Hello,

We build geared axes for small industrial robots and sell them to machine builders, who fit them into their own arms. For the main axis we need a servo motor complete with its pinion, holding brake and resolver: 3,000 a year, new axes and spares together.

It must give 3 N m continuously and 9 N m at starts and stops, at up to 4,500 rpm in both directions. It sits under a closed cover in still air at up to 45 °C. Without power the brake must hold 4 N m. Bearings should last 20,000 h at rated torque and speed.

The gear housing has a flat face, a 40 H7 bore and four M6 threads on a 90 mm circle. Fitters reach these screws only from behind the motor, with a long key. Gear oil stands at this face and must not enter the motor or leak out. Our wheel needs a pinion with 15 teeth, normal module 1.5, 20° pressure angle, 20° right-hand helix and profile shift 0.1. The wheel's teeth lie 25 to 40 mm ahead of the face, and nothing may reach beyond 48 mm.

Behind the face there is room for 90 x 90 x 290 mm, leads apart. The mass limit is 6 kg.

The drive gives three phases at 230 V, 5 A lasting and 16 A peak. The brake supply is 24 V and can sag to 21.6 V. Our measurement board suits a two-pole resolver, 7 V at 10 kHz, ratio 0.5. The harness ends in an eight-way 5.08 mm power connector and a nine-way D-sub.

Spares travel loose in vans, so the teeth need protection. Pack whatever the joint needs besides our M6 screws, plus heat and shock warning labels for the arm.

We aim at €450 apiece. We understand that you machine, grind, cut gears and sheet, weld, press, wind and assemble in house, and buy castings, forgings, sintered parts, extrusions, mouldings, heat treatment and coatings nearby.

Regards

**Design reasoning**

**What the pinion does to the motor**

The pitch diameter is 1.5 × 15 / cos 20° = 23.9 mm. At 9 N m the tooth forces are:

- tangential: 9 / 0.01197 = 752 N
- axial: 752 × tan 20° = 274 N, reversing with the torque
- radial: 752 × tan 20° / cos 20° = 291 N

At 3 N m they are a third of this. The pinion overhangs, because the oil seal must sit between it and the front bearing. Rated power is 3 N m × 471 rad/s = 1.4 kW.

**A long body between four screws**

The M6 heads reach in to 45 − 5 = 40 mm from the axis, and the key needs a free lane behind them. That limits the stator more than the 90 mm envelope does.

| Choice | Taken | Alternative | Why it loses |
|---|---|---|---|
| Body | 80 mm square with corner flutes, 72 mm stator | 90 mm square, stator scaled to 81 mm | its 40.5 mm radius already reaches into the lane of the screw heads, before any wall |
| Stator frame | extrusion | die casting | 0.8° of draft over 151.5 mm takes 2.1 mm from a wall of 3.3 mm |
| Stator frame | extrusion | milled from solid | a 2.6 kg block for a piece of about 0.65 kg; the price rules it out |
| Pinion | separate, pressed on | cut on the shaft | the 20 mm bearing and the seal would pass neither its 27.2 mm tips nor, from the rear, the 22 mm rotor seat |
| Brake | ahead of the rear bearing | behind it | puts the resolver some 33 mm further out on the overhung tail |

**Torque from a 40 mm rotor**

The rotor is 40.1 mm over its band, in a 41 mm bore, and the stack is 105 mm long. Rated torque needs a shear of 3 / (π × 0.0401 × 0.105 × 0.02005) = 11 kPa at the rotor's surface. This is modest, because the closed cover gives little cooling. Peak torque needs 34 kPa.

Twelve teeth carry one coil each, 25 turns of 0.9 mm wire. Eight poles of neodymium magnets lie in three rows, each turned 5° from the last against cogging. I estimate 4.4 A at rated torque and 14 A at peak, still to be tested. At 4.4 A the wire carries 4.4 / 0.636 = 6.9 A/mm². Hot, that loses some 52 W and the open brake 14 W. At 15 W/m²K in still air they warm the 0.08 m² skin by 55 K, before iron and friction losses.

The frame is shrunk over the stator. Aluminium outgrows steel by 72 × 11e-6 × 80 K = 0.063 mm when hot, which can use up a light fit, so a tab on the stack also sits in a keyway in the frame.

**Bearings, shaft and oil**

The front bearing is a 6004, locked both ways because the thrust reverses. The rear one is a 6202 that floats on an 80 N wave spring. The pinion's middle is 45.75 mm ahead of the front bearing and the bearings are 202.5 mm apart. At rated torque the front bearing carries 269 × 248.25 / 202.5 = 329 N radially and up to 91 + 80 = 171 N axially. Its equivalent load is 0.56 × 329 + 1.88 × 171 = 505 N, so its life is (9,400 / 505)³ million turns, or about 24,000 h. Upright, the rotor's 1.6 kg adds 16 N of thrust and leaves about 20,000 h. The rear bearing carries far less. A 6003, with about 6 kN of rating, would give under 10,000 h.

The shaft is weakest at the foot of its 10 mm pinion seat. There 12.6 N m of bending at peak gives 12,600 / 98.8 = 128 MPa. A 1 mm radius eases the notch. Torsion adds 46 MPa; fatigue with the notch, keyway and press fit is still to be worked out.

A double-lip FKM seal runs on a 16 mm track at 3.8 m/s. The track needs 45 HRC, which tempered bar lacks, so it must be induction-hardened. A 3 mm O-ring in a 2.3 mm deep face groove seals the flange with 23 % squeeze.

**A brake that still opens at 21.6 V**

Six springs press the armature on a lined disc. Each gives 12.4 N/mm × 4.5 mm = 56 N, 335 N in all. With friction 0.35 on two faces at a mean radius of 20.75 mm, the brake holds 2 × 0.35 × 335 × 0.02075 = 4.9 N m.

The coil takes 19 W at 24 V. Hot and at 21.6 V, I estimate that it pulls 509 N over the new 0.2 mm gap and 340 N over 0.3 mm. The springs then push with 328 N, only 4 % less, so 0.3 mm isn't proved as the wear limit; if the measured pull falls short, the coil must grow or the limit shrink.

**Pieces and how they are made**

| Pieces | Material | Process and what it asks |
|---|---|---|
| Front housing, brake housing, rear plate | aluminium A380 | die-cast, turned, drilled, painted; draft, 0.5 mm stock on machined faces |
| Stator frame | aluminium 6063-T6 | extruded, sawn, bored, tapped; one constant section |
| Stator and rotor laminations, 300 each | M270-35A | stamped; 900,000 of each a year repay the dies |
| End insulators; pinion cap | PPS-GF40; TPE | injection-moulded |
| Shaft | 42CrMo4 | turned from tempered bar, milled, induction-hardened at the seal track, ground |
| Pinion | 16MnCr5 | turned, broached, hobbed, case-hardened |
| Balance rings | brass C360 | turned |
| Brake body, armature, fixed plate | mild steel S235 | turned, or laser-cut and ground |
| Brake disc; hub | S355; C45 | laser-cut; turned and milled; both broached |
| Linings | phenolic laminate | laser-cut |
| Brake springs | spring steel | coiled, with closed ends |
| Pillars, sleeves, end washer | 11SMnPb30 | turned from bar |
| Bearing retainer, resolver clamps | S355 | laser-cut, zinc-plated |
| Gaskets; labels | card; PET | laser-cut; die-cut |

Three die-casting tools pay at 3,000 sets a year. The other flat steel pieces need only a few thousand each, so they get no press tools.

**Bought parts and leads**

Bearings, seals, magnets, resolver, wire, screws and connectors are bought. Wires of 1.5 mm pass the 64 mm brake in a 3 mm ring gap. They leave through a grommet in the rear plate, and a cable tie on the grommet's tail takes the pull. The earth wire ends on its own screw in the rear plate. A 145 °C thermistor lies on an end turn. The resolver has its own thin lead.

**Assembly stands on the shaft**

1. The front housing, with its bearing locked in, goes on the finished rotor. Then follow the circlip, the seal and the pinion. The pinion takes about 10 kN, so the shaft's bare tail stands on the anvil and no bearing carries that force.
2. The work is turned over onto the pinion. The brake hub and its sleeve go on, then the wound stator.
3. The finished brake is screwed to the rear plate, which closes the motor while 24 V holds the brake open.
4. The resolver is turned to its zero with direct current in the winding, then clamped.

The resolver and the brake come off from the rear. The seal lies behind the pinion, and pressing a new pinion on needs the tail bare, so both are workshop jobs.

**Against the brief**

| Target | Verdict |
|---|---|
| 3 and 9 N m, 4,500 rpm, 45 °C still air | not shown; the heat balance, with the flow into the gear housing, must be worked out before the test |
| 230 V, 5 / 16 A | to be tested; estimate 4.4 / 14 A |
| Brake 4 N m | to be tested; 4.9 N m calculated |
| Brake opens at 21.6 V | to be tested; little margin at 0.3 mm gap |
| Bearings 20,000 h | 24,000 h calculated, but no margin upright: a softer wave spring must be worked out; grease life to be tested |
| Bore, screw circle, gear data | met; 40 h7, four 6.6 mm holes on 90 mm, 15 teeth of module 1.5, 20° pressure angle and right-hand helix, shift 0.1 |
| Wheel at 25 to 40 mm, limit 48 mm | met; teeth from 23.5 to 42 mm |
| Screws reached from behind | met with a ball-ended key |
| Oil kept in and out | to be tested |
| 90 x 90 x 290 mm | met; 80 mm wide, 81 mm high at the rear plate's raised strip, 258 mm long |
| 6 kg | met; 5.4 kg estimated |
| Resolver and connectors | met; 2 poles, 7 V 10 kHz, ratio 0.5; 8-way 5.08 mm, DE-9 |
| Teeth protected; joint seal and labels packed | met; soft cap, loose O-ring, two labels |
| €450 | not costed, which must be done before release; served by the castings, the extruded frame, stamped sheets and bar-turned small parts |

Trade-offs I accept:

- The rear plate's cut corners lie 44.5 mm from the axis, so the key must lean by about 1°.
- The disc has 0.15 mm of play on its square hub, so a braked shaft can turn about 0.5° each way.
- The pinion's flanks are not ground after hardening. Noise and tooth contact under the overhung load need a test. Tooth strength at 9 N m has yet to be calculated.

design.py (build123d, millimetres) builds the pieces and their assembly, and ends with product, the parts list, where each made piece names the folder of its shop programs. Its other words: bodies: what moves as one, the first standing still; joins: how the copies of a body hold; joints: a tree, each at 0 in the pose drawn; after: joints that move first; holds_by: the pair that keeps a setting, or hand, or load; stops: copies that meet at the end of a range; springs: their two ends; cables: drawn only; order: each copy with the way it comes from, and how far; show: about six seconds of the product at work; comes_out: pulls right out; beside: lies by the product; bends: pressed aside as the other moves; part_of: the larger machine; yearly: how many are made in a year; spec: the ratings, loads, sizes and flows of such a product; drives: what moves each axis; tolerances: datums, sizes and fits that matter, by piece. Part 1 of 2:

FILE: design.py
"""Brushless servo motor for a robot's axis, with helical pinion, holding brake and resolver, as a spare-part kit.

Every round piece has the motor's axis as its own Z, pointing to the rear, and its own Y upward.
A name that ends in _AT is a distance behind the mounting face.
"""
import math

from build123d import *


# Housing
WIDTH = 80
HALF = WIDTH / 2
FLUTE_WALL, FLUTE_R, EDGE_R = 26, 6, 2.5  # corner flutes let a long key reach the mounting screws
FLANGE_T, FLANGE_CORNER_D = 12, 108
FRONT_L, FRAME_L, BRAKE_HOUSING_L, PLATE_T, GASKET_T = 49, 151.5, 19, 8, 0.25
FRAME_AT = FRONT_L + GASKET_T
BRAKE_HOUSING_AT = FRAME_AT + FRAME_L + GASKET_T
PLATE_AT = BRAKE_HOUSING_AT + BRAKE_HOUSING_L
REAR_AT = PLATE_AT + PLATE_T
PILOT_D, PILOT_H = 40, 10  # h7, enters the gear housing
GROOVE, GROOVE_DEPTH, PILOT_RING = (41, 49), 2.3, (42, 3)  # face groove for the loose O-ring
MOUNT_CIRCLE, MOUNT_D = 90, 6.6  # four M6 screws of the robot
TIE_X, TIE_Y = 21, 34.5
TIE_HOLES = [(i * TIE_X, j * TIE_Y) for i, j in ((1, 1), (-1, 1), (-1, -1), (1, -1))]
TIE_HEAD_D, TIE_CLEAR_D, TIE_THREAD = 7.5, 4.5, 13
FRONT_TIE_SINK, REAR_TIE_SINK = 22, 4
CREST, CREST_FOOT, CREST_H = 10, 13, 1  # raised strip along the top of the two rear castings
PLATE_FLAT = 23
REGISTER_D, REGISTER_L, SPIGOT_L, SPIGOT_W, SPIGOT_ANGLES = 74, 3.3, 2.8, 10, (50, 130, 230, 310)  # four lugs centre each joint
SPIGOT_D = REGISTER_D - 0.03
ROOM_D, ROOM_REACH, ROOM_WIDE, ROOM_NARROW = 70, 73, 44, 33  # the room in the castings follows their skin
STOCK = 0.5  # on the machined faces of castings
DRAFT_LONG, DRAFT, DRAFT_CORE = 0.8, 1.5, 2.5
LEAD_IN, CAST_R = 0.5, 0.8
NIP = 0.2  # the front bearing and the resolver's flange stand so far proud, so that their clamps bear on them first

# Shaft seal and bearings
SEAL = (16, 28, 7)
SEAL_AT, SEAL_STOP_D, CLIP_ROOM_D = -9.5, 26.5, 34
FRONT_BEARING, FRONT_BEARING_AT = (20, 42, 12), 7  # 6004, locked both ways
REAR_BEARING, REAR_BEARING_AT = (15, 35, 11), 210  # 6202, floats on a wave spring
RETAINER_AT = FRONT_BEARING_AT + FRONT_BEARING[2]
RETAINER_SEAT = RETAINER_AT - NIP
RETAINER_D, RETAINER_BORE, RETAINER_T, RETAINER_CIRCLE, RETAINER_THREAD = 60, 36, 1.5, 52, 6
FRONT_BOSS_D, FRONT_RIB, FRONT_WALL = 49, 7, 5
CLIP_GROOVE_D, CLIP_GROOVE_W, CLIP_T = 19, 1.3, 1.2  # DIN 471, 20
WAVE_H = 2

# Stator: 12 teeth, one coil each, wound for a 230 V drive
SHEET, SHEETS = 0.35, 300
STACK_AT, STACK_L = 55, SHEET * SHEETS
STACK_END = STACK_AT + STACK_L
STATOR_D, STATOR_BORE, SHRINK_FIT = 72, 41, 0.09
STATOR_SEAT_BAND, STATOR_RIM_BAND = (-0.03, 0), (-0.045, 0.045)  # the frame's bore is M7, so that it still grips when hot
STATOR_TAB, STATOR_KEYWAY, STATOR_KEY_ANGLE = (4, 1.5), (4.3, 2), 30  # hold the stack when heat eases the shrink fit
TEETH, TOOTH_W, SHOE_R, YOKE_R, SLOT_MOUTH, SLOT_CORNER = 12, 6, 21.9, 31.5, 2, 0.5
HALF_SLOT = 180 / TEETH
LINER_T, LINER_LIP = 0.25, 2.6
INSULATOR_D, INSULATOR_T, INSULATOR_H, CHEEK_T = 68, 1.5, 6.5, 1.25
COIL_GAP = 0.85  # on each side of the slot's middle: the lane of the winding needle

# Rotor: 8 poles in three rows, each row 5 degrees on from the last against cogging
POLES, ROWS, SKEW = 8, 3, 5
CORE_D, CORE_SEAT_D, CORE_KEY_W, CORE_TAB_W, CORE_KEY_H = 34, 22, 4, 3.9, 0.7
MAGNET_L, MAGNET_ARC, MAGNET_T, MAGNET_EDGE = STACK_L / ROWS, 38, 2.8, 2
BAND_T = 0.25
BALANCE_D, BALANCE_T = 38, 4
BALANCE_RING = (CORE_SEAT_D, BALANCE_D, BALANCE_T, 0.4)
PRESS_FIT = 0.04
BALANCE_BORE_BAND = (-0.021, 0)  # M7, so that the brass rings still grip when hot
CORE_PLAY = 0.03  # room for the retaining compound between the punched core and its seat
CORE_BORE = CORE_SEAT_D + PRESS_FIT + CORE_PLAY

# Pinion, right-handed
MODULE, PINION_TEETH, HELIX, SHIFT, PRESSURE_ANGLE, BACKLASH = 1.5, 15, 20, 0.1, 20, 0.06
PITCH_D = MODULE * PINION_TEETH / math.cos(math.radians(HELIX))
TIP_D = PITCH_D + 2 * MODULE * (1 + SHIFT)
ROOT_D = TIP_D - 4.5 * MODULE
PINION_AT, PINION_FACE, PINION_L, COLLAR_D = -42, 18.5, 23, 18
PINION_BORE, PINION_RECESS_D, PINION_RECESS = 10, 15, 3.5
SHOULDER_R, PINION_MOUTH = 1, 1.2  # the radius at the foot of the pinion's seat, and the bore's chamfer that clears it
PINION_KEY, PINION_KEY_AT, PINION_KEYWAY = (3, 3, 12), -35, (1.8, 1.4)  # DIN 6885; depths in shaft and hub
END_WASHER_D, END_WASHER_T, END_WASHER_BORE, END_WASHER_SINK = 14, 3, 4.5, 9
CAP_WALL = 0.75

# Spring-applied brake, 4.9 N m; it opens on 24 V, also when hot, until wear has widened its gap to 0.3
BRAKE_D, BRAKE_BORE, BRAKE_L, BRAKE_BACK_AT, BRAKE_PILOT_H = 64, 23, 21, 207, 2
BRAKE_AT = BRAKE_BACK_AT - BRAKE_L
COIL_GROOVE, COIL_DEPTH = (35, 48), 16
BRAKE_CIRCLE, BRAKE_GAP = 56, 0.2
SPRING_ANGLES, PILLAR_ANGLES, POST_ANGLES = range(0, 360, 60), (90, 210, 330), (30, 150, 270)
SPRING_D, SPRING_WIRE, SPRING_COILS, SPRING_FREE, SPRING_POCKET_D, SPRING_POCKET = 5.5, 1, 9, 19.7, 5.7, 15
SPRING_FITTED = SPRING_POCKET + BRAKE_GAP
ARMATURE_T, DISC_T, LINING_T, FIXED_PLATE_T = 3.8, 3, 1, 2.8
DISC_D, DISC_CORNER, LINING_BORE, FIXED_PLATE_BORE = 50, 2, 33, 32
ARMATURE_AT = BRAKE_AT - BRAKE_GAP - ARMATURE_T
DISC_AT = ARMATURE_AT - LINING_T - DISC_T
FIXED_PLATE_AT = DISC_AT - LINING_T - FIXED_PLATE_T
PILLAR_D, PILLAR_BORE, PILLAR_L, PILLAR_THREAD = 5, 3.2, BRAKE_GAP + ARMATURE_T + DISC_T + 2 * LINING_T, 9
GUIDE_D, NOTCH_W = 5.1, 6.5
BRAKE_LEAD_R, BRAKE_LEAD_D = 22.3, 3
HUB_AT, HUB_L, HUB_FLATS, HUB_D, HUB_BORE, HUB_PLAY = 168, 13, 22, 28, 17, 0.15
HUB_KEY, HUB_KEYWAY = (5, 5, 10), (3, 2.3)  # DIN 6885; depths in shaft and hub
SLEEVE_D = 20

# Rear plate and resolver
PLATE_FLOOR, REAR_BOSS_D, POST_W, POST_THREAD, TAIL_HOLE_D = 3, 42, 7, 10, 26
RESOLVER_D, RESOLVER_L, RESOLVER_FLANGE = 52, 26, 2
RESOLVER_SINK = RESOLVER_FLANGE - NIP
RESOLVER_AT = REAR_AT - RESOLVER_SINK
RESOLVER_BORE, RESOLVER_ROTOR_L, RESOLVER_GROOVE_D = 12.7, 24.5, 49
CLAMP_T, CLAMP_D, CLAMP_CIRCLE, CLAMP_SPAN, CLAMP_ANGLES = 1.5, 72, 64, 110, (45, 135, 225, 315)
LEAD_R, LEAD_ANGLE, LEAD_HOLE_D = 31, 193, 8
EARTH_R, EARTH_ANGLE, EARTH_BOSS_D, EARTH_BOSS_H = 28.5, 244, 7, 11
SIGNAL_R, SIGNAL_ANGLE, SIGNAL_SINK = 20.5, 195, 4
NUT_AT = RESOLVER_AT + RESOLVER_ROTOR_L + 1

# Shaft, from the pinion to the tail: (diameter, where that length ends)
SHAFT_AT = PINION_AT + PINION_RECESS + 0.5
SHAFT_STEPS = [(PINION_BORE + 0.02, PINION_AT + PINION_L), (SEAL[0], 2.5), (FRONT_BEARING[0] + 0.01, RETAINER_AT),
               (24, STACK_AT - BALANCE_T), (CORE_SEAT_D + PRESS_FIT, STACK_END + BALANCE_T + 0.5), (20, HUB_AT),
               (HUB_BORE - 0.02, HUB_AT + HUB_L - 0.5), (REAR_BEARING[0] + 0.01, REAR_BEARING_AT + REAR_BEARING[2] - 0.5),
               (RESOLVER_BORE - 0.02, RESOLVER_AT + RESOLVER_ROTOR_L - 3), (10, NUT_AT + 6)]
SHAFT_END_THREAD, TAIL_PITCH, TAIL_RELIEF = 11, 1, (8.4, 2)

# Leads, plugs and labels
POWER_SLEEVE_D, SIGNAL_SLEEVE_D, SLEEVE_WALL = 9, 4.4, 0.5
POWER_PLUG, POWER_PITCH = (22, 16, 39), (5.08, 7)
POWER_PINS = [((i - 1.5) * POWER_PITCH[0], j * POWER_PITCH[1] / 2) for j in (1, -1) for i in range(4)]
SIGNAL_PINS = [((i - 2) * 2.77, 1.42) for i in range(5)] + [((i - 1.5) * 2.77, -1.42) for i in range(4)]  # DE-9
FILM = 0.2
TYPE_LABEL, TYPE_LABEL_AT = (64, 23, 2), 123.5
HOT_LABEL, HOT_BACKING, SHOCK_LABEL = (40, 73, 0.5), (42, 92, 0.5), (27, 24, 1)

PITCH, M3_CLEAR = {3: 0.5, 4: 0.7}, 3.4
UP = (Align.CENTER, Align.CENTER, Align.MIN)
DOWN = (Align.CENTER, Align.CENTER, Align.MAX)


def tan(degrees):
    return math.tan(math.radians(degrees))


def polar(r, angle):
    return r * math.cos(math.radians(angle)), r * math.sin(math.radians(angle))


def on_circle(d, angles):
    return [polar(d / 2, a) for a in angles]


def section(points):
    """A half section through the axis, from (radius, z) corners."""
    with BuildSketch(Plane.XZ) as sketch:
        Polygon(*points, align=None)
    return sketch.sketch


def ring_section(bore, d, length, edge=0.0):
    """The half section of a ring that stands on z = 0, with its four edges chamfered."""
    with BuildSketch(Plane.XZ) as sketch:
        with Locations((bore / 2, 0)):
            Rectangle((d - bore) / 2, length, align=Align.MIN)
        if edge:
            chamfer(sketch.vertices(), edge)
    return sketch.sketch


def tap_drill_depth(size, thread):
    return thread + 3 * PITCH[size]


def tapped_hole(size, thread):
    """A blind tapped hole, from z = 0 downward, with its core hole and the drill's point."""
    core, depth = (size - PITCH[size]) / 2, tap_drill_depth(size, thread)
    with BuildPart() as hole:
        revolve(section([(0, 0), (size / 2, 0), (size / 2, -thread), (core, -thread), (core, -depth), (0, -depth - core * tan(20))]), Axis.Z)
    return hole.part


def facing_front(z):
    return Location((0, 0, z), (180, 0, 0))


def housing_outline(z=0.0, crest=False):
    """The square with its four corner flutes; with a crest, the top is lowered on each side of it."""
    with BuildSketch(Plane.XY.offset(z)) as sketch:
        Rectangle(WIDTH, WIDTH)
        with GridLocations(WIDTH, WIDTH, 2, 2):
            RectangleRounded(2 * (HALF - FLUTE_WALL), 2 * (HALF - FLUTE_WALL), FLUTE_R, mode=Mode.SUBTRACT)
        if crest:
            for side in (1, -1):
                corners = [(CREST, HALF), (CREST_FOOT, HALF - CREST_H), (HALF, HALF - CREST_H), (HALF, HALF)]
                Polygon(*[(side * x, y) for x, y in corners[::side]], align=None, mode=Mode.SUBTRACT)
        fillet([v for v in sketch.vertices() if min(abs(v.X), abs(v.Y)) > FLUTE_WALL - 0.1 and max(abs(v.X), abs(v.Y)) > HALF - 2], EDGE_R)
    return sketch.sketch


def room_outline(z, inset=0.0):
    """Round between the flutes, and reaching into the lobes, except where the tie screws pass."""
    with BuildSketch(Plane.XY.offset(z)) as sketch:
        Circle(ROOM_D / 2 - inset)
        RectangleRounded(ROOM_REACH - 2 * inset, ROOM_WIDE - 2 * inset, 4 - inset)
        RectangleRounded(ROOM_NARROW - 2 * inset, ROOM_REACH - 2 * inset, 4 - inset)
        fillet([v for v in sketch.vertices() if abs(math.hypot(v.X, v.Y) - ROOM_D / 2 + inset) < 0.01], 1.5 + inset)
    return sketch.sketch


RELIEF_D, RELIEF = SPIGOT_D + 0.6, STOCK + 0.2


def spigot_relief(z, way):
    """Sinks the cast face at z round the lugs, so that turning leaves no feather edge there."""
    return tapered(z, RELIEF_D, z - way * RELIEF, RELIEF_D - 0.2)


def spigot_lugs(z, way):
    """Four lugs as cast, in the relief of the face at z."""
    with BuildPart() as lugs:
        with BuildSketch(Plane.XY.offset(z - way * RELIEF)) as feet:
            for angle in SPIGOT_ANGLES:
                with Locations(polar(ROOM_D / 2, angle)):
                    Rectangle(SPIGOT_W, SPIGOT_W, rotation=angle)
            Circle(SPIGOT_D / 2 + STOCK + 0.1, mode=Mode.INTERSECT)
            Circle(ROOM_D / 2 + 0.1, mode=Mode.SUBTRACT)
            fillet(feet.vertices(), CAST_R)
        extrude(amount=way * (SPIGOT_L + RELIEF), taper=DRAFT_CORE)
    return lugs.part


def spigot_profile(seat, way):
    """The outside of a spigot, from its end to the seating face."""
    return [(SPIGOT_D / 2 - LEAD_IN, seat + way * SPIGOT_L), (SPIGOT_D / 2, seat + way * (SPIGOT_L - LEAD_IN)), (SPIGOT_D / 2, seat)]


def register_profile(seat, way):
    """The bore that takes a spigot, from the seating face inward."""
    return [(REGISTER_D / 2 + 0.3, seat), (REGISTER_D / 2, seat + way * 0.3), (REGISTER_D / 2, seat + way * REGISTER_L)]


def tapered(z0, d0, z1, d1):
    """A core pin."""
    with BuildPart() as pin:
        revolve(section([(0, z0), (d0 / 2, z0), (d1 / 2, z1), (0, z1)]), Axis.Z)
    return pin.part


# ---------------------------------------------------------------- housing

OUTSIDE = FLANGE_CORNER_D / 2 + 2
SEAL_END = SEAL_AT + SEAL[2]
FRONT_NOSE = [(PILOT_D / 2 - 1, -PILOT_H), (PILOT_D / 2, 1 - PILOT_H), (PILOT_D / 2, 0)]
FRONT_SEAL_BORE = [(SEAL[1] / 2 + LEAD_IN, -PILOT_H), (SEAL[1] / 2, LEAD_IN - PILOT_H), (SEAL[1] / 2, SEAL_END)]
FRONT_BEARING_BORE = [(FRONT_BEARING[1] / 2 + LEAD_IN, RETAINER_SEAT), (FRONT_BEARING[1] / 2, RETAINER_SEAT - LEAD_IN),
                      (FRONT_BEARING[1] / 2, FRONT_BEARING_AT), (CLIP_ROOM_D / 2, FRONT_BEARING_AT),
                      (CLIP_ROOM_D / 2, 3), (SEAL_STOP_D / 2, -1), (SEAL_STOP_D / 2, SEAL_END)]
FRONT_SEAT_D = RETAINER_D + 2
MOUNT_HOLES = on_circle(MOUNT_CIRCLE, range(45, 360, 90))
RETAINER_HOLES = on_circle(RETAINER_CIRCLE, range(0, 360, 90))


def front_housing_casting():
    """The die casting, parted at the back of the flange."""
    nose, end, floor = -PILOT_H - STOCK, FRONT_L + STOCK, RETAINER_SEAT + STOCK
    pilot, seal, seat = PILOT_D / 2 + STOCK, SEAL[1] / 2 - STOCK, FRONT_BEARING[1] / 2 - STOCK
    with BuildPart() as pockets:
        with BuildSketch(Plane.XY.offset(floor)) as mouths:
            add(room_outline(0, (end - floor) * tan(DRAFT) + 0.1))
            Circle(FRONT_BOSS_D / 2, mode=Mode.SUBTRACT)
            with PolarLocations(0, 2, angular_range=180):
                Rectangle(WIDTH, FRONT_RIB, mode=Mode.SUBTRACT)
            fillet([v for v in mouths.vertices() if min(abs(v.X), abs(v.Y)) < FRONT_RIB / 2 + 0.01], 2.5)
        extrude(amount=FRONT_WALL - floor, taper=DRAFT_CORE)
        fillet(pockets.edges().group_by(Axis.Z)[0], 1.2)
    with BuildPart() as casting:
        with BuildSketch(Plane.XY.offset(FLANGE_T)):
            Rectangle(WIDTH, WIDTH)
            Circle(FLANGE_CORNER_D / 2, mode=Mode.INTERSECT)
        extrude(amount=-FLANGE_T - STOCK, taper=DRAFT)
        extrude(housing_outline(FLANGE_T), end - FLANGE_T, taper=DRAFT_LONG)
        revolve(section([(0, nose), (pilot - 0.2, nose), (pilot + 0.1, -STOCK - 1), (pilot + 1, -STOCK), (0, -STOCK)]), Axis.Z)
        extrude(room_outline(end), floor - end, taper=DRAFT, mode=Mode.SUBTRACT)
        add(spigot_relief(end, 1), mode=Mode.SUBTRACT)
        add(spigot_lugs(end, 1))
        revolve(section([(0, nose), (seal + 0.1, nose), (seal - 0.3, SEAL_END - STOCK), (SEAL_STOP_D / 2 - STOCK, SEAL_END), (SEAL_STOP_D / 2 - 0.3, -0.8),
                         (CLIP_ROOM_D / 2 - 0.6, 3.2), (CLIP_ROOM_D / 2 - 0.3, FRONT_BEARING_AT + STOCK), (seat - 1.2, FRONT_BEARING_AT + STOCK),
                         (seat - 0.4, FRONT_BEARING_AT + STOCK + CAST_R), (seat + 0.15, floor), (0, floor)]), Axis.Z, mode=Mode.SUBTRACT)
        add(pockets.part, mode=Mode.SUBTRACT)  # between the bearing boss, its four ribs and the wall
        with Locations(*MOUNT_HOLES):
            add(tapered(-STOCK, MOUNT_D - 0.3, FLANGE_T, MOUNT_D - 1.5), mode=Mode.SUBTRACT)
        with Locations(*TIE_HOLES):
            add(tapered(-STOCK, TIE_HEAD_D - 0.3, FRONT_TIE_SINK - STOCK, TIE_HEAD_D - 2), mode=Mode.SUBTRACT)
            add(tapered(FRONT_TIE_SINK - STOCK, TIE_CLEAR_D - 1.9, end, TIE_CLEAR_D - 0.2), mode=Mode.SUBTRACT)
    return casting.part


def make_front_housing():
    front, end = -PILOT_H - 1, FRONT_L + SPIGOT_L
    with BuildPart() as part:
        add(front_housing_casting())
        revolve(section([(0, front), (OUTSIDE, front), (OUTSIDE, 0), *FRONT_NOSE[::-1], *FRONT_SEAL_BORE, (0, SEAL_END)]), Axis.Z, mode=Mode.SUBTRACT)
        revolve(section([(0, RETAINER_SEAT + 1), (FRONT_SEAT_D / 2, RETAINER_SEAT + 1), (FRONT_SEAT_D / 2, RETAINER_SEAT), *FRONT_BEARING_BORE, (0, SEAL_END)]),
                Axis.Z, mode=Mode.SUBTRACT)
        revolve(section([(OUTSIDE, FRONT_L), *spigot_profile(FRONT_L, 1)[::-1], (0, end), (0, end + 1), (OUTSIDE, end + 1)]), Axis.Z, mode=Mode.SUBTRACT)
        revolve(ring_section(*GROOVE, GROOVE_DEPTH), Axis.Z, mode=Mode.SUBTRACT)
        with Locations(*MOUNT_HOLES):
            Cylinder(MOUNT_D / 2, FLANGE_T, align=UP, mode=Mode.SUBTRACT)
        with Locations(*TIE_HOLES):
            Cylinder(TIE_HEAD_D / 2, FRONT_TIE_SINK, align=UP, mode=Mode.SUBTRACT)
            Cylinder(TIE_CLEAR_D / 2, FRONT_L, align=UP, mode=Mode.SUBTRACT)
        with Locations(*[(x, y, RETAINER_SEAT) for x, y in RETAINER_HOLES]):
            add(tapped_hole(3, RETAINER_THREAD), mode=Mode.SUBTRACT)
    return part.part


FRAME_VOID_D = ROOM_D - 1
FRAME_FRONT_BORE = [*register_profile(0, 1), (STATOR_D / 2 + LEAD_IN, REGISTER_L), (STATOR_D / 2, REGISTER_L + 1.5),
                    (STATOR_D / 2, STACK_END - FRAME_AT), (ROOM_D / 2, STACK_END - FRAME_AT)]
FRAME_REAR_BORE = [*register_profile(FRAME_L, -1), (ROOM_D / 2, FRAME_L - REGISTER_L)]


def keyed_circle(d, key):
    """A circle with the stator's tab or its keyway, (width, height over the stator's rim)."""
    with BuildSketch() as sketch:
        Circle(d / 2)
        with Locations(polar(STATOR_D / 2 + key[1] - 3, STATOR_KEY_ANGLE)):
            RectangleRounded(6, key[0], 0.5, rotation=STATOR_KEY_ANGLE)
    return sketch.sketch


def make_stator_frame():
    with BuildPart() as part:
        extrude(housing_outline(), FRAME_L)
        extrude(keyed_circle(FRAME_VOID_D, STATOR_KEYWAY), FRAME_L, mode=Mode.SUBTRACT)  # as extruded
        revolve(section([(0, 0), *FRAME_FRONT_BORE, *FRAME_REAR_BORE[::-1], (0, FRAME_L)]), Axis.Z, mode=Mode.SUBTRACT)
        with Locations(facing_front(0), Location((0, 0, FRAME_L))):
            with Locations(*TIE_HOLES):
                add(tapped_hole(4, TIE_THREAD), mode=Mode.SUBTRACT)
    return part.part


def make_joint_gasket():
    with BuildPart() as part:
        with BuildSketch():
            add(housing_outline())
            Circle(REGISTER_D / 2 + 0.1, mode=Mode.SUBTRACT)
            with Locations(*TIE_HOLES):
                Circle(TIE_CLEAR_D / 2, mode=Mode.SUBTRACT)
        extrude(amount=GASKET_T)
    return part.part


def brake_housing_casting():
    """The die casting, parted at its front face."""
    end = BRAKE_HOUSING_L + STOCK
    with BuildPart() as casting:
        extrude(housing_outline(-STOCK, crest=True), end + STOCK, taper=1.1)
        extrude(room_outline(-STOCK), end + STOCK, taper=-2, mode=Mode.SUBTRACT)
        add(spigot_relief(-STOCK, -1), mode=Mode.SUBTRACT)
        add(spigot_lugs(-STOCK, -1))
        with Locations(*TIE_HOLES):
            add(tapered(-STOCK, TIE_CLEAR_D - 1.7, end, TIE_CLEAR_D - 0.2), mode=Mode.SUBTRACT)
    return casting.part


def make_brake_housing():
    with BuildPart() as part:
        add(brake_housing_casting())
        revolve(section([(OUTSIDE, 0), *spigot_profile(0, -1)[::-1], (0, -SPIGOT_L), (0, BRAKE_HOUSING_L - REGISTER_L),
                         *register_profile(BRAKE_HOUSING_L, -1)[::-1], (OUTSIDE, BRAKE_HOUSING_L)]), Axis.Z, mode=Mode.INTERSECT)
        with Locations(*TIE_HOLES):
            Hole(TIE_CLEAR_D / 2)
    return part.part


POST_TOP = BRAKE_BACK_AT - PLATE_AT
EARTH_TOP = PLATE_FLOOR - EARTH_BOSS_H
EARTH_THREAD = 6
PLATE_BEARING_BORE = [(REAR_BEARING[1] / 2 + LEAD_IN, POST_TOP), (REAR_BEARING[1] / 2 + 0.005, POST_TOP + LEAD_IN),
                      (REAR_BEARING[1] / 2 + 0.005, PLATE_FLOOR), (TAIL_HOLE_D / 2, PLATE_FLOOR), (TAIL_HOLE_D / 2, PLATE_T - RESOLVER_SINK)]
PLATE_RESOLVER_BORE = [(RESOLVER_D / 2 + 0.3, PLATE_T), (RESOLVER_D / 2 + 0.01, PLATE_T - 0.3), (RESOLVER_D / 2 + 0.01, PLATE_T - RESOLVER_SINK)]
POST_HOLES = on_circle(BRAKE_CIRCLE, POST_ANGLES)
CLAMP_HOLES = on_circle(CLAMP_CIRCLE, CLAMP_ANGLES)


def rear_plate_casting():
    """The die casting, parted at its front face."""
    top, back, seat = POST_TOP - STOCK, PLATE_T + STOCK, REAR_BEARING[1] / 2 - STOCK
    sink, hole = PLATE_T - RESOLVER_SINK + STOCK, TAIL_HOLE_D / 2 - STOCK
    spread = (PLATE_FLOOR - top) * tan(DRAFT)
    side = [(PLATE_FLAT, -HALF), (HALF, -PLATE_FLAT), (HALF, PLATE_FLAT), (PLATE_FLAT, HALF), (CREST_FOOT, HALF), (CREST, HALF + CREST_H)]
    with BuildPart() as casting:
        with BuildSketch(Plane.XY.offset(-STOCK)) as outline:
            Polygon(*side, *[(-x, y) for x, y in side[::-1]], align=None)
            fillet(outline.vertices(), 2)
        extrude(amount=back + STOCK, taper=DRAFT)
        extrude(room_outline(-STOCK), PLATE_FLOOR + STOCK, taper=2 * DRAFT_CORE, mode=Mode.SUBTRACT)
        add(spigot_relief(-STOCK, -1), mode=Mode.SUBTRACT)
        add(spigot_lugs(-STOCK, -1))
        with BuildSketch(Plane.XY.offset(PLATE_FLOOR)) as boss:
            Circle(REAR_BOSS_D / 2 + spread)
            for angle in POST_ANGLES:
                SlotCenterPoint(polar(BRAKE_CIRCLE / 4, angle), polar(BRAKE_CIRCLE / 2, angle), POST_W + 2 * spread)
            fillet([v for v in boss.vertices() if math.hypot(v.X, v.Y) < REAR_BOSS_D / 2 + 1 and abs(v.Y) > 0.01], 2)
        extrude(amount=top - PLATE_FLOOR, taper=DRAFT)
        with Locations((*polar(EARTH_R, EARTH_ANGLE), PLATE_FLOOR)):
            Cone(EARTH_BOSS_D / 2, EARTH_BOSS_D / 2 + 0.3, EARTH_BOSS_H, align=DOWN)
        fillet(casting.edges().filter_by_position(Axis.Z, PLATE_FLOOR - 0.01, PLATE_FLOOR + 0.01), CAST_R)
        revolve(section([(0, top), (seat + 0.25, top), (seat - 0.45, PLATE_FLOOR - STOCK - 0.8), (seat - 1.3, PLATE_FLOOR - STOCK), (hole + 0.2, PLATE_FLOOR - STOCK),
                         (hole - 0.2, sink), (RESOLVER_D / 2 - 1.9, sink), (RESOLVER_D / 2 - 1.2, sink + 0.3), (RESOLVER_D / 2 - 0.8, sink + 0.9),
                         (RESOLVER_D / 2 - 0.4, back), (0, back)]), Axis.Z, mode=Mode.SUBTRACT)
    return casting.part


def make_rear_plate():
    front, step = POST_TOP - 1, ROOM_D / 2 - 1
    with BuildPart() as part:
        add(rear_plate_casting())
        revolve(section([(0, front), (OUTSIDE, front), (OUTSIDE, 0), *spigot_profile(0, -1)[::-1], (step, -SPIGOT_L), (step, POST_TOP), *PLATE_BEARING_BORE,
                         *PLATE_RESOLVER_BORE[::-1], (OUTSIDE, PLATE_T), (OUTSIDE, PLATE_T + 1), (0, PLATE_T + 1)]), Axis.Z, mode=Mode.SUBTRACT)
        with Locations(*[(x, y, PLATE_T) for x, y in TIE_HOLES]):
            CounterBoreHole(TIE_CLEAR_D / 2, TIE_HEAD_D / 2, REAR_TIE_SINK)
        with Locations(*CLAMP_HOLES):
            Hole(3 / 2)
        with Locations(polar(LEAD_R, LEAD_ANGLE)):
            Hole(LEAD_HOLE_D / 2)
        with Locations(*[Pos(x, y) * facing_front(POST_TOP) for x, y in POST_HOLES]):
            add(tapped_hole(3, POST_THREAD), mode=Mode.SUBTRACT)
        with Locations(Pos(*polar(EARTH_R, EARTH_ANGLE)) * facing_front(EARTH_TOP)):
            add(tapped_hole(3, EARTH_THREAD), mode=Mode.SUBTRACT)
    return part.part


def make_bearing_retainer():
    with BuildPart() as part:
        with BuildSketch():
            Circle(RETAINER_D / 2)
            Circle(RETAINER_BORE / 2, mode=Mode.SUBTRACT)
            with Locations(*RETAINER_HOLES):
                Circle(M3_CLEAR / 2, mode=Mode.SUBTRACT)
        extrude(amount=RETAINER_T)
    return part.part


def make_resolver_clamp():
    """Half of the split ring that enters the groove of the resolver's case."""
    with BuildPart() as part:
        with BuildSketch() as outline:
            Circle(CLAMP_D / 2)
            Circle(RESOLVER_GROOVE_D / 2 + 0.25, mode=Mode.SUBTRACT)
            Polygon((0, 0), polar(WIDTH, 90 - CLAMP_SPAN / 2), polar(WIDTH, 90 + CLAMP_SPAN / 2), align=None, mode=Mode.INTERSECT)
            fillet(outline.vertices(), 1.5)
            with Locations(*CLAMP_HOLES[:2]):
                Circle(M3_CLEAR / 2, mode=Mode.SUBTRACT)
        extrude(amount=CLAMP_T)
    return part.part


# ---------------------------------------------------------------- stator

def beside_tooth(along, across):
    """A point given along and across a tooth, seen from the slot next to it, which lies on X."""
    return polar(math.hypot(along, across), math.degrees(math.atan2(across, along)) - HALF_SLOT)


def slot_corners():
    """A slot on X, counter-clockwise from its mouth: (x, y, corner radius)."""
    mouth = SHOE_R * tan(HALF_SLOT) - SLOT_MOUTH / 2 / math.cos(math.radians(HALF_SLOT))
    side = [(STATOR_BORE / 2 - 1, -SLOT_MOUTH / 2, 0), (*beside_tooth(SHOE_R, mouth), 0),
            (*beside_tooth(SHOE_R, TOOTH_W / 2), SLOT_CORNER), (*beside_tooth(YOKE_R, TOOTH_W / 2), SLOT_CORNER)]
    return [*side, (*beside_tooth(YOKE_R, YOKE_R * tan(HALF_SLOT)), 0), *[(x, -y, r) for x, y, r in side[::-1]]]


def toothed_ring(rim):
    with BuildSketch() as slot:
        Polygon(*[c[:2] for c in slot_corners()], align=None)
        fillet([v for v in slot.vertices() if abs(v.Y) > 2 * SLOT_MOUTH / 2], SLOT_CORNER)
    with BuildSketch() as sketch:
        add(rim)
        Circle(STATOR_BORE / 2, mode=Mode.SUBTRACT)
        with PolarLocations(0, TEETH, start_angle=HALF_SLOT):
            add(slot.sketch, mode=Mode.SUBTRACT)
    return sketch.sketch


def make_stator_lamination():
    with BuildPart() as part:
        extrude(toothed_ring(keyed_circle(STATOR_D + SHRINK_FIT, STATOR_TAB)), SHEET)
    return part.part


def make_end_insulator():
    """Covers an end of the stack; two cheeks on each tooth keep its coil."""
    with BuildSketch() as rim:
        Circle(INSULATOR_D / 2)
    with BuildPart() as part:
        extrude(toothed_ring(rim.sketch), INSULATOR_T)
        with BuildSketch(Plane.XY.offset(INSULATOR_T)):
            with PolarLocations(SHOE_R - CHEEK_T / 2 - 0.02, TEETH):
                RectangleRounded(CHEEK_T, TOOTH_W + 2.5, 0.3)
            with PolarLocations(YOKE_R + CHEEK_T / 2 + 0.1, TEETH):
                RectangleRounded(CHEEK_T, 2 * TOOTH_W, 0.3)
        extrude(amount=INSULATOR_H - INSULATOR_T, taper=0.6)
    return part.part


def liner_path():
    """The liner's middle line, round the slot from lip to lip."""
    wall, shoe, yoke = TOOTH_W / 2 + LINER_T / 2, SHOE_R + LINER_T / 2, YOKE_R - LINER_T / 2
    side = [beside_tooth(shoe, wall + LINER_LIP), beside_tooth(shoe, wall), beside_tooth(yoke, wall)]
    return [*side, beside_tooth(yoke, yoke * tan(HALF_SLOT)), *[(x, -y) for x, y in side[::-1]]]


def make_slot_liner():
    with BuildPart() as part:
        with BuildSketch():
            with BuildLine():
                FilletPolyline(*liner_path(), radius=SLOT_CORNER - LINER_T / 2)
            trace(line_width=LINER_T)
        extrude(amount=STACK_L + 2 * INSULATOR_T, dir=(0, 0, 1))
    return part.part


def coil_build(r):
    """How thick the winding lies on the tooth at that radius."""
    return r * tan(HALF_SLOT) - COIL_GAP - TOOTH_W / 2 - LINER_T


def make_coil():
    """25 turns round the tooth on X, drawn as one solid; z = 0 is the middle of the stack."""
    width, length = TOOTH_W + 2 * LINER_T, STACK_L + 2 * INSULATOR_T
    with BuildPart() as part:
        for r in (SHOE_R + 2 * LINER_T, YOKE_R - 2 * LINER_T):
            with BuildSketch(Plane.YZ.offset(r)):
                RectangleRounded(width + 2 * coil_build(r), length + 2 * coil_build(r), coil_build(r) + 0.5)
        loft(ruled=True)
        Box(STATOR_D, width, length, mode=Mode.SUBTRACT)
    return part.part


# ---------------------------------------------------------------- rotor

def shaft_profile():
    """From the front face to the tail, with a lead-in at every step that a part is pushed over."""
    corners, start = [], SHAFT_AT
    for k, (d, end) in enumerate(SHAFT_STEPS):
        r, rises = d / 2, k == 0 or SHAFT_STEPS[k - 1][0] < d
        falls = k == len(SHAFT_STEPS) - 1 or SHAFT_STEPS[k + 1][0] < d
        corners += [(r - 0.4, start), (r, start + 0.7)] if rises else [(r, start)]
        corners += [(r, end - 0.7), (r - 0.4, end)] if falls else [(r, end)]
        start = end
    return corners


# Key seats on top of the shaft: (width, middle, length, floor above the axis)
KEY_SEATS = [(PINION_KEY[0], PINION_KEY_AT + PINION_KEY[2] / 2, PINION_KEY[2], PINION_BORE / 2 - PINION_KEYWAY[0]),
             (CORE_KEY_W, STACK_AT + STACK_L / 2 + 2.5, STACK_L + 11, CORE_SEAT_D / 2 - CORE_KEY_H - 0.2),
             (HUB_KEY[0], HUB_AT + HUB_L / 2, HUB_KEY[2], HUB_BORE / 2 - HUB_KEYWAY[0])]
CENTRE_HOLE, FRONT_CENTRE = 2, 2.5  # radii of the 60 degree centres that it is turned and ground between


def make_shaft():
    """Its origin is in the mounting face."""
    shoulder, end, relief = SHAFT_STEPS[0][1], SHAFT_STEPS[-1][1], SHAFT_STEPS[-2][1]
    with BuildPart() as part:
        revolve(section([(0, SHAFT_AT), *shaft_profile(), (CENTRE_HOLE, end), (0, end - CENTRE_HOLE / tan(30))]), Axis.Z)
        fillet(part.edges().filter_by_position(Axis.Z, shoulder - 0.01, shoulder + 0.01).sort_by(SortBy.LENGTH).filter_by(GeomType.CIRCLE)[0], SHOULDER_R)
        with Locations((0, 0, FRONT_BEARING_AT - CLIP_GROOVE_W)):
            add(make_ring(CLIP_GROOVE_D, PILOT_D, CLIP_GROOVE_W), mode=Mode.SUBTRACT)
        with Locations((0, 0, relief)):
            add(make_ring(TAIL_RELIEF[0], PILOT_D, TAIL_RELIEF[1]), mode=Mode.SUBTRACT)
        for width, middle, length, floor in KEY_SEATS:
            with BuildSketch(Plane.XZ.offset(-floor)):
                with Locations((0, middle)):
                    SlotOverall(length, width, rotation=90)
            extrude(amount=-width * 2, mode=Mode.SUBTRACT)
        with Locations(facing_front(SHAFT_AT)):
            add(tapped_hole(4, SHAFT_END_THREAD), mode=Mode.SUBTRACT)
        revolve(section([(0, SHAFT_AT), (FRONT_CENTRE, SHAFT_AT), (0, SHAFT_AT + FRONT_CENTRE / tan(30))]), Axis.Z, mode=Mode.SUBTRACT)
    return part.part


def make_ring(bore, d, length, edge=0.0):
    with BuildPart() as part:
        revolve(ring_section(bore, d, length, edge), Axis.Z)
    return part.part


def make_rotor_lamination():
    with BuildPart() as part:
        with BuildSketch():
            Circle(CORE_D / 2)
            Circle(CORE_BORE / 2, mode=Mode.SUBTRACT)
            with Locations((0, CORE_SEAT_D / 2)):
                RectangleRounded(CORE_TAB_W, 2 * CORE_KEY_H, 0.3)
        extrude(amount=SHEET)
    return part.part


def make_magnet():  # thicker in the middle than at the edges
    r, a = CORE_D / 2 + 0.03, MAGNET_ARC / 2
    with BuildPart() as part:
        with BuildSketch():
            with BuildLine():
                ThreePointArc(polar(r, a), (r, 0), polar(r, -a))
                Line(polar(r, -a), polar(r + MAGNET_EDGE, -a))
                ThreePointArc(polar(r + MAGNET_EDGE, -a), (CORE_D / 2 + MAGNET_T, 0), polar(r + MAGNET_EDGE, a))
                Line(polar(r + MAGNET_EDGE, a), polar(r, a))
            make_face()
        extrude(amount=MAGNET_L, dir=(0, 0, 1))
    return part.part


def make_magnet_band():
    return make_ring(CORE_D + 2 * MAGNET_T, CORE_D + 2 * MAGNET_T + 2 * BAND_T, STACK_L)


def make_balance_ring():  # without the holes that the balancing machine drills as each rotor needs
    return make_ring(*BALANCE_RING)


def pinion_outline():
    """The teeth in the transverse plane, with involute flanks."""
    helix = math.radians(HELIX)
    angle = math.atan(tan(PRESSURE_ANGLE) / math.cos(helix))
    base = PITCH_D / 2 * math.cos(angle)
    half = (MODULE * (math.pi / 2 + 2 * SHIFT * tan(PRESSURE_ANGLE)) / math.cos(helix) - BACKLASH) / PITCH_D + math.tan(angle) - angle
    radii = [base + (TIP_D / 2 - base) * k / 4 for k in range(5)]
    flank = [(r, math.degrees(half - math.tan(a) + a)) for r in radii for a in [math.acos(base / r)]]
    pitch = 360 / PINION_TEETH
    with BuildSketch() as sketch:
        with BuildLine():
            for at in [k * pitch for k in range(PINION_TEETH)]:
                Spline(*[polar(r, at - a) for r, a in flank])
                ThreePointArc(polar(TIP_D / 2, at - flank[-1][1]), polar(TIP_D / 2, at), polar(TIP_D / 2, at + flank[-1][1]))
                Spline(*[polar(r, at + a) for r, a in flank[::-1]])
                left, right = at + flank[0][1], at + pitch - flank[0][1]
                Polyline(polar(base, left), polar(ROOT_D / 2, left), polar(ROOT_D / 2, right), polar(base, right))
        make_face()
    return sketch.face()


PINION_INSIDE = [(PINION_RECESS_D / 2, 0), (PINION_RECESS_D / 2, PINION_RECESS), (PINION_BORE / 2, PINION_RECESS),
                 (PINION_BORE / 2, PINION_L - PINION_MOUTH), (PINION_BORE / 2 + PINION_MOUTH, PINION_L)]
PINION_COLLAR = [(COLLAR_D / 2 - LEAD_IN, PINION_L), (COLLAR_D / 2, PINION_L - LEAD_IN), (COLLAR_D / 2, PINION_FACE)]


def make_pinion():
    twist = math.degrees(2 * PINION_FACE * tan(HELIX) / PITCH_D)
    with BuildPart() as part:
        add(Solid.extrude_linear_with_rotation(pinion_outline(), (0, 0, 0), (0, 0, PINION_FACE), twist))
        revolve(section([(0, PINION_FACE), (0, PINION_L), *PINION_COLLAR]), Axis.Z)
        revolve(section([(0, 0), *PINION_INSIDE, (0, PINION_L)]), Axis.Z, mode=Mode.SUBTRACT)
        Box(PINION_BORE / 2 + PINION_KEYWAY[1], PINION_KEY[0], PINION_L, align=(Align.MIN, Align.CENTER, Align.MIN), mode=Mode.SUBTRACT)
    return part.part


def make_end_washer():  # countersunk for ISO 10642 M4
    with BuildPart() as part:
        revolve(ring_section(END_WASHER_BORE, END_WASHER_D, END_WASHER_T), Axis.Z)
        Cone(END_WASHER_SINK / 2, 0, END_WASHER_SINK / 2, align=UP, mode=Mode.SUBTRACT)
    return part.part


def make_pinion_cap():
    """A soft cap that guards the teeth in transport; z = 0 is the pinion's front face."""
    r, neck, w = TIP_D / 2, COLLAR_D / 2, CAP_WALL
    with BuildPart() as part:
        revolve(section([(0, -w), (r + 0.2, -w), (r + w, -0.2), (r + w, PINION_FACE), (r + 0.2, PINION_FACE + 1.1), (neck + 2.2, PINION_FACE + 2.6), (neck + 1, PINION_L),
                         (neck, PINION_L), (neck + 1.5, PINION_FACE + 1.8), (r - 0.4, PINION_FACE + 0.4), (r, PINION_FACE), (r, 0), (0, 0)]), Axis.Z)
    return part.part


# ---------------------------------------------------------------- brake

SPRING_HOLES, PILLAR_HOLES = on_circle(BRAKE_CIRCLE, SPRING_ANGLES), on_circle(BRAKE_CIRCLE, PILLAR_ANGLES)
BRAKE_PILOT_D = REAR_BEARING[1] - 0.04
BRAKE_BACK = [(BRAKE_PILOT_D / 2 - 0.3, BRAKE_L + BRAKE_PILOT_H), (BRAKE_PILOT_D / 2, BRAKE_L + BRAKE_PILOT_H - 0.3), (BRAKE_PILOT_D / 2, BRAKE_L),
              (BRAKE_D / 2 - LEAD_IN, BRAKE_L), (BRAKE_D / 2, BRAKE_L - LEAD_IN)]


def make_brake_body():
    """The pot magnet; z = 0 is its pole face."""
    with BuildPart() as part:
        revolve(section([(BRAKE_BORE / 2, 0), (BRAKE_BORE / 2, BRAKE_L + BRAKE_PILOT_H), *BRAKE_BACK, (BRAKE_D / 2, 0)]), Axis.Z)
        revolve(ring_section(*COIL_GROOVE, COIL_DEPTH), Axis.Z, mode=Mode.SUBTRACT)
        with Locations(*SPRING_HOLES):
            Cylinder(SPRING_POCKET_D / 2, SPRING_POCKET, align=UP, mode=Mode.SUBTRACT)
        with Locations(*POST_HOLES):
            Hole(M3_CLEAR / 2)
        with Locations(*[Pos(x, y) * facing_front(0) for x, y in PILLAR_HOLES]):
            add(tapped_hole(3, PILLAR_THREAD), mode=Mode.SUBTRACT)
        with Locations((*polar(BRAKE_LEAD_R, LEAD_ANGLE), COIL_DEPTH)):
            Cylinder(BRAKE_LEAD_D / 2, BRAKE_L - COIL_DEPTH, align=UP, mode=Mode.SUBTRACT)
    return part.part


def make_brake_coil():
    return make_ring(COIL_GROOVE[0] + 0.1, COIL_GROOVE[1] - 0.1, COIL_DEPTH - 0.5, 0.4)


def notched_disc(bore):
    """A brake plate, with three notches for the heads of the mounting screws and their driver."""
    with BuildSketch() as sketch:
        Circle(BRAKE_D / 2)
        Circle(bore / 2, mode=Mode.SUBTRACT)
        for angle in POST_ANGLES:
            SlotCenterPoint(polar(BRAKE_CIRCLE / 2 + 3, angle), polar(BRAKE_CIRCLE / 2 + 6, angle), NOTCH_W, mode=Mode.SUBTRACT)
    return sketch.sketch


def make_brake_armature():
    with BuildPart() as part:
        extrude(notched_disc(BRAKE_BORE), ARMATURE_T)
        with Locations(*PILLAR_HOLES):
            Hole(GUIDE_D / 2)
    return part.part


def make_brake_plate():
    with BuildPart() as part:
        extrude(notched_disc(FIXED_PLATE_BORE), FIXED_PLATE_T)
        with Locations(*PILLAR_HOLES):
            Hole(M3_CLEAR / 2)
    return part.part


def make_brake_pillar():
    """Guides the armature and takes its torque; each set is ground to suit its lined disc, which sets the air gap."""
    return make_ring(PILLAR_BORE, PILLAR_D, PILLAR_L)


def make_brake_disc():
    with BuildPart() as part:
        with BuildSketch():
            Circle(DISC_D / 2)
            RectangleRounded(HUB_FLATS + HUB_PLAY, HUB_FLATS + HUB_PLAY, DISC_CORNER, mode=Mode.SUBTRACT)
        extrude(amount=DISC_T)
    return part.part


def make_brake_lining():
    return make_ring(LINING_BORE, DISC_D, LINING_T)


def make_brake_hub():
    with BuildPart() as part:
        revolve(ring_section(HUB_BORE, HUB_D, HUB_L, LEAD_IN), Axis.Z)
        Box(HUB_FLATS, HUB_FLATS, HUB_L, rotation=(0, 0, 45), align=UP, mode=Mode.INTERSECT)
        Box(HUB_BORE / 2 + HUB_KEYWAY[1], HUB_KEY[0], HUB_L, align=(Align.MIN, Align.CENTER, Align.MIN), mode=Mode.SUBTRACT)
    return part.part


def make_brake_spring():
    return make_ring(SPRING_D - 2 * SPRING_WIRE, SPRING_D, SPRING_FITTED)


HUB_SLEEVE = (REAR_BEARING[0] + 0.1, SLEEVE_D, REAR_BEARING_AT - HUB_AT - HUB_L, 0.3)
RESOLVER_SLEEVE = (RESOLVER_BORE + 0.1, SLEEVE_D, RESOLVER_AT - REAR_BEARING_AT - REAR_BEARING[2], 0.3)


def make_hub_sleeve():
    return make_ring(*HUB_SLEEVE)


def make_resolver_sleeve():  # faced to suit, so that the resolver's rotor lies in line with its stator
    return make_ring(*RESOLVER_SLEEVE)


# ---------------------------------------------------------------- labels, without their print

def make_label(size):
    with BuildPart() as part:
        with BuildSketch():
            RectangleRounded(*size)
        extrude(amount=FILM)
    return part.part


def make_type_label():
    return make_label(TYPE_LABEL)


def make_hot_surface_label():
    return make_label(HOT_LABEL)


def make_label_backing():
    return make_label(HOT_BACKING)


def make_shock_label():
    return make_label(SHOCK_LABEL)


# ---------------------------------------------------------------- bought parts

def make_cap_screw(size, length):
    head, key = {3: (5.5, 2.5), 4: (7, 3)}[size]
    with BuildPart() as part:
        revolve(section([(0, -length), (size * 0.38, -length), (size / 2, size * 0.12 - length), (size / 2, 0), (head / 2, 0),
                         (head / 2, size * 0.9), (head * 0.45, size), (0, size)]), Axis.Z)
        with BuildSketch(Plane.XY.offset(size)):
            RegularPolygon(key / 2, 6, major_radius=False)
        extrude(amount=-size * 0.55, mode=Mode.SUBTRACT)
    return part.part


def make_countersunk_screw(size, length):
    with BuildPart() as part:
        revolve(section([(0, -length), (size * 0.4, -length), (size / 2, size * 0.1 - length), (size / 2, -size * 0.62), (size * 1.12, 0), (0, 0)]), Axis.Z)
        with BuildSketch():
            RegularPolygon(2.5 / 2, 6, major_radius=False)
        extrude(amount=-size * 0.44, mode=Mode.SUBTRACT)
    return part.part


def make_tail_nut():
    with BuildPart() as part:
        with BuildSketch():
            RegularPolygon(16 / 2, 6, major_radius=False)
        extrude(amount=5)
        revolve(section([(5, 0), (8, 0), (9.3, 1), (9.3, 4), (8, 5), (5, 5)]), Axis.Z, mode=Mode.INTERSECT)
    return part.part


def make_inner_ring(bearing, d):
    with BuildPart() as part:
        revolve(ring_section(bearing[0], d, bearing[2], 0.3), Axis.Z)
        with Locations((0, 0, bearing[2] / 2)):
            Torus(d / 2 + 2, 3.05, mode=Mode.SUBTRACT)
    return part.part

def make_outer_ring(bearing, inner_d):
    """With its seals and its row of balls."""
    with BuildPart() as part:
        revolve(ring_section(inner_d + 0.6, bearing[1], bearing[2], 0.3), Axis.Z)
        with Locations((0, 0, bearing[2] / 2)):
            Torus(inner_d / 2 + 2, 3)
    return part.part


def make_shaft_seal():
    """Its open side and the sprung lip face the gear oil; the dust lip faces the bearing."""
    r, outer, w = SEAL[0] / 2, SEAL[1] / 2, SEAL[2]
    with BuildPart() as part:
        revolve(section([(outer, 0), (outer, w - 0.4), (outer - 0.4, w), (r + 0.3, w), (r - 0.05, w - 0.3), (r + 0.9, w - 1.6), (r + 0.7, 3.2), (r - 0.15, 1.6),
                         (r + 0.8, 0.6), (r + 2.4, 0.6), (r + 2.6, 2.4), (r + 1.9, 3.4), (r + 2.1, w - 1.6), (outer - 1.4, w - 1.6), (outer - 1.4, 0)]), Axis.Z)
    return part.part


def make_circlip():
    with BuildPart() as part:
        with BuildSketch():
            with Locations((0, -0.4)):
                Circle(CLIP_GROOVE_D / 2 + 2.2)
            with GridLocations(4.6, 0, 2, 1), Locations((0, 10.9)):
                Circle(1.8)
                Circle(0.8, mode=Mode.SUBTRACT)
            Circle(CLIP_GROOVE_D / 2, mode=Mode.SUBTRACT)
            Rectangle(1.2, CLIP_GROOVE_D, align=(Align.CENTER, Align.MIN), mode=Mode.SUBTRACT)
        extrude(amount=CLIP_T)
    return part.part


def make_wave_spring():
    """Three waves of 0.4 strip, 3.5 high when free."""
    strip = 0.4
    rise = (WAVE_H - strip) / 2
    rims = [Edge.make_spline([Vector(*polar(r, a), rise * (1 + math.cos(math.radians(3 * a)))) for a in range(0, 360, 10)], periodic=True) for r in (14.3, 17.2)]
    with BuildPart() as part:
        add(Solid.extrude(Face.make_surface_from_curves(*rims), (0, 0, strip)))
    return part.part


def make_key(size):
    """It lies along Z on y = 0."""
    with BuildPart() as part:
        with BuildSketch(Plane.XZ):
            SlotOverall(size[2], size[0], rotation=90)
        extrude(amount=-size[1])
    return part.part


def make_o_ring(bore, cord):
    with BuildPart() as part:
        Torus((bore + cord) / 2, cord / 2)
    return part.part


def make_resolver_stator():
    """Case with its clamping groove; inside, the rotary transformer and the wound stack."""
    r, groove, end = RESOLVER_D / 2, RESOLVER_GROOVE_D / 2, RESOLVER_L
    with BuildPart() as part:
        revolve(section([(r - 2.5, 0), (r - 0.3, 0), (r, 0.3), (r, RESOLVER_FLANGE), (groove, RESOLVER_FLANGE), (groove, RESOLVER_FLANGE + 2), (r, RESOLVER_FLANGE + 2),
                         (r, end - 0.5), (r - 0.5, end), (r - 2.5, end), (r - 2.5, end - 1), (17.3, end - 1), (17.3, 16), (r - 3.5, 16), (r - 3.5, 14.5),
                         (19, 14.5), (18, 13.5), (18, 10.5), (17.3, 10.5), (17.3, 5), (18, 5), (18, 2), (19, 1), (r - 2.5, 1)]), Axis.Z)
        with Locations((*polar(SIGNAL_R, SIGNAL_ANGLE), end)):
            Cylinder(SIGNAL_SLEEVE_D / 2 + 0.03, SIGNAL_SINK, align=DOWN, mode=Mode.SUBTRACT)
    return part.part


def make_resolver_rotor():  # sleeve, wound stack and transformer winding
    r, end = RESOLVER_BORE / 2, RESOLVER_ROTOR_L
    with BuildPart() as part:
        revolve(section([(r + 0.4, 0), (10, 0), (10, 1), (15, 1), (16, 2), (16, 5), (17, 5), (17, 10.5), (16, 10.5), (16, 13), (15, 14), (11, 14), (11, 16),
                         (17, 16), (17, 18), (16.2, 18), (16.2, 22), (17, 22), (17, end - 0.5), (10, end - 0.5), (10, end), (r, end), (r, 0.4)]), Axis.Z)
    return part.part


GROMMET_WALL, GROMMET_NOSE, GROMMET_TAIL = PLATE_T - PLATE_FLOOR, 8, 4.5
BUNDLE_D, TIE_BORE, TIE_STRAP = 5.4, 7, (1, 2.5)


def make_grommet():
    """It stands on the outside of the plate at z = 0; the sleeve is pushed over its nose."""
    r, inside, tail = LEAD_HOLE_D / 2, -GROMMET_WALL, TIE_BORE / 2 + 0.1
    with BuildPart() as part:
        revolve(section([(r - 1, inside), (BUNDLE_D / 2, inside - 1), (BUNDLE_D / 2, inside - GROMMET_TAIL), (tail, inside - GROMMET_TAIL), (tail, inside - 1),
                         (r, inside - 1), (r + 0.4, inside), (r, inside), (r, 0), (r + 0.8, 0), (r + 0.8, 1),
                         (r + 0.15, 1), (r + 0.15, GROMMET_NOSE - 1), (r - 0.2, GROMMET_NOSE), (r - 1, GROMMET_NOSE)]), Axis.Z)
    return part.part


def make_cable_tie():
    """Squeezes the grommet's tail onto the power wires, so that the plate takes a pull on the lead."""
    thick, wide = TIE_STRAP
    with BuildPart() as part:
        revolve(ring_section(TIE_BORE, TIE_BORE + 2 * thick, wide), Axis.Z)
        with Locations((TIE_BORE / 2 + thick / 2, 0)):
            Box(4, 4, 4.5, align=(Align.MIN, Align.CENTER, Align.MIN))
    return part.part


LUG_T, LUG_L, EARTH_WASHER = 0.8, 10, (3.2, 6, 0.4)


def make_earth_lug():
    with BuildPart() as part:
        with BuildSketch():
            Circle(3)
            Rectangle(LUG_L - 4, 2.6, align=(Align.MIN, Align.CENTER))
            Circle(1.6, mode=Mode.SUBTRACT)
        extrude(amount=LUG_T)
        with Locations((LUG_L - 2.5, 0, 1.5)):
            Cylinder(1.5, 5, rotation=(0, 90, 0))
    return part.part


def make_thermistor():
    with BuildPart() as part:
        Box(5, 3.5, 1.6, align=UP)
        fillet(part.edges().filter_by(Axis.Z), 1.2)
    return part.part


def make_power_plug():
    """Two rows of four ways with a latch on each side; the wires enter at z = 0."""
    w, h, length = POWER_PLUG
    with BuildPart() as part:
        with BuildSketch():
            RectangleRounded(w, h, 1)
        extrude(amount=length)
        Box(w + 3, h, 2, align=UP)
        with Locations((0, 0, length)):
            Box(w - 2, h - 2, 12, align=DOWN, mode=Mode.SUBTRACT)
        with Locations(*POWER_PINS):
            Box(3.8, 5, 8, align=UP, mode=Mode.SUBTRACT)
            Box(2.6, 2.6, length, align=UP, mode=Mode.SUBTRACT)
        with BuildSketch(Plane.XZ) as latch:
            Polygon((w / 2, 24), (w / 2 + 2, 24), (w / 2 + 2.2, 15), (w / 2 + 4.6, 15), (w / 2 + 4.6, 18), (w / 2 + 3.8, 20), (w / 2 + 3.8, length - 3),
                    (w / 2 + 2.8, length - 2), (w / 2 + 1.4, length - 4.5), (w / 2 + 2.2, length - 4.5), (w / 2 + 2.2, 27), (w / 2, 27), align=None)
            mirror(about=Plane.YZ)
        extrude(latch.sketch, 4, both=True)
    return part.part


def make_power_contact():
    with BuildPart() as part:
        Box(2.6, 2.6, 19, align=UP)
        Box(0.7, 2.4, 29, align=UP)
    return part.part


def d_outline(z, width, height, radius):
    with BuildSketch(Plane.XY.offset(z)) as sketch:
        Trapezoid(width + 1, height, 80, rotation=180)
        fillet(sketch.vertices(), radius)
    return sketch.sketch


SIGNAL_BACK, SIGNAL_PIN_AT = -12.5, -8


def make_signal_plug_shell():
    """DE-9; z = 0 is the face of its flange."""
    with BuildPart() as part:
        with BuildSketch():
            RectangleRounded(30.8, 12.5, 1)
            with GridLocations(25, 0, 2, 1):
                Circle(3.1 / 2, mode=Mode.SUBTRACT)
        extrude(amount=-0.8)
        extrude(d_outline(0, 17.8, 9.2, 2.6), 6, dir=(0, 0, 1))
        extrude(d_outline(-5, 19.3, 10.7, 2.6), 4.2, dir=(0, 0, 1))
        extrude(d_outline(-5, 16.9, 8.3, 2.2), 11, dir=(0, 0, 1), mode=Mode.SUBTRACT)
    return part.part


def make_signal_plug_insert():
    with BuildPart() as part:
        extrude(d_outline(SIGNAL_BACK, 16.9, 8.3, 2.2), -SIGNAL_BACK, dir=(0, 0, 1))
        with Locations(*[(x, y, SIGNAL_BACK) for x, y in SIGNAL_PINS]):
            Cylinder(0.9, -SIGNAL_BACK, align=UP, mode=Mode.SUBTRACT)
    return part.part


def make_signal_pin():
    with BuildPart() as part:
        revolve(section([(0, SIGNAL_PIN_AT), (0.9, SIGNAL_PIN_AT), (0.9, 0), (0.5, 0), (0.5, 4.8), (0.2, 5.3), (0, 5.3)]), Axis.Z)
    return part.part


def make_sleeve(path, d):
    with BuildPart() as part:
        with BuildSketch(Plane(path @ 0, z_dir=path % 0)):
            Circle(d / 2)
            Circle(d / 2 - SLEEVE_WALL, mode=Mode.SUBTRACT)
        sweep(path=path)
    return part.part


# ---------------------------------------------------------------- places

def at(x, turn=0.0):
    """On the motor's axis, x behind the mounting face."""
    return Location(Plane((x, 0, HALF), x_dir=(0, 1, 0), z_dir=(1, 0, 0))) * Rot(0, 0, turn)


def off_axis(x, xy, head_to_front=False):
    return at(x) * Pos(*xy) * Rot(180 * head_to_front, 0, 0)


def spot(x, r, angle):
    return off_axis(x, polar(r, angle)).position


def heading(angle, rear=0.0, out=0.0, round_=0.0):
    """A direction from its parts along the axis, outward and round it, at that angle."""
    return (Vector(rear, 0, 0) + Vector(0, *polar(out, angle)) + Vector(0, *polar(round_, angle + 90))).normalized()


def lying(x, y, z, turn, dip, roll):
    """A plug whose mouth points turn degrees from -y, dipped and rolled as its lead leaves it."""
    return Pos(x, y, z) * Rot(0, 0, turn) * Rot(90 + dip, 0, 0) * Rot(0, 0, roll)


POWER_PLUG_PLACE = lying(359.5, -26.5, 18.2, -28, 10, -22)
SIGNAL_PLUG_PLACE = lying(318, -34, 9.6, 30, 20, 16)
LEAD_EXIT = spot(REAR_AT + 1, LEAD_R, LEAD_ANGLE)
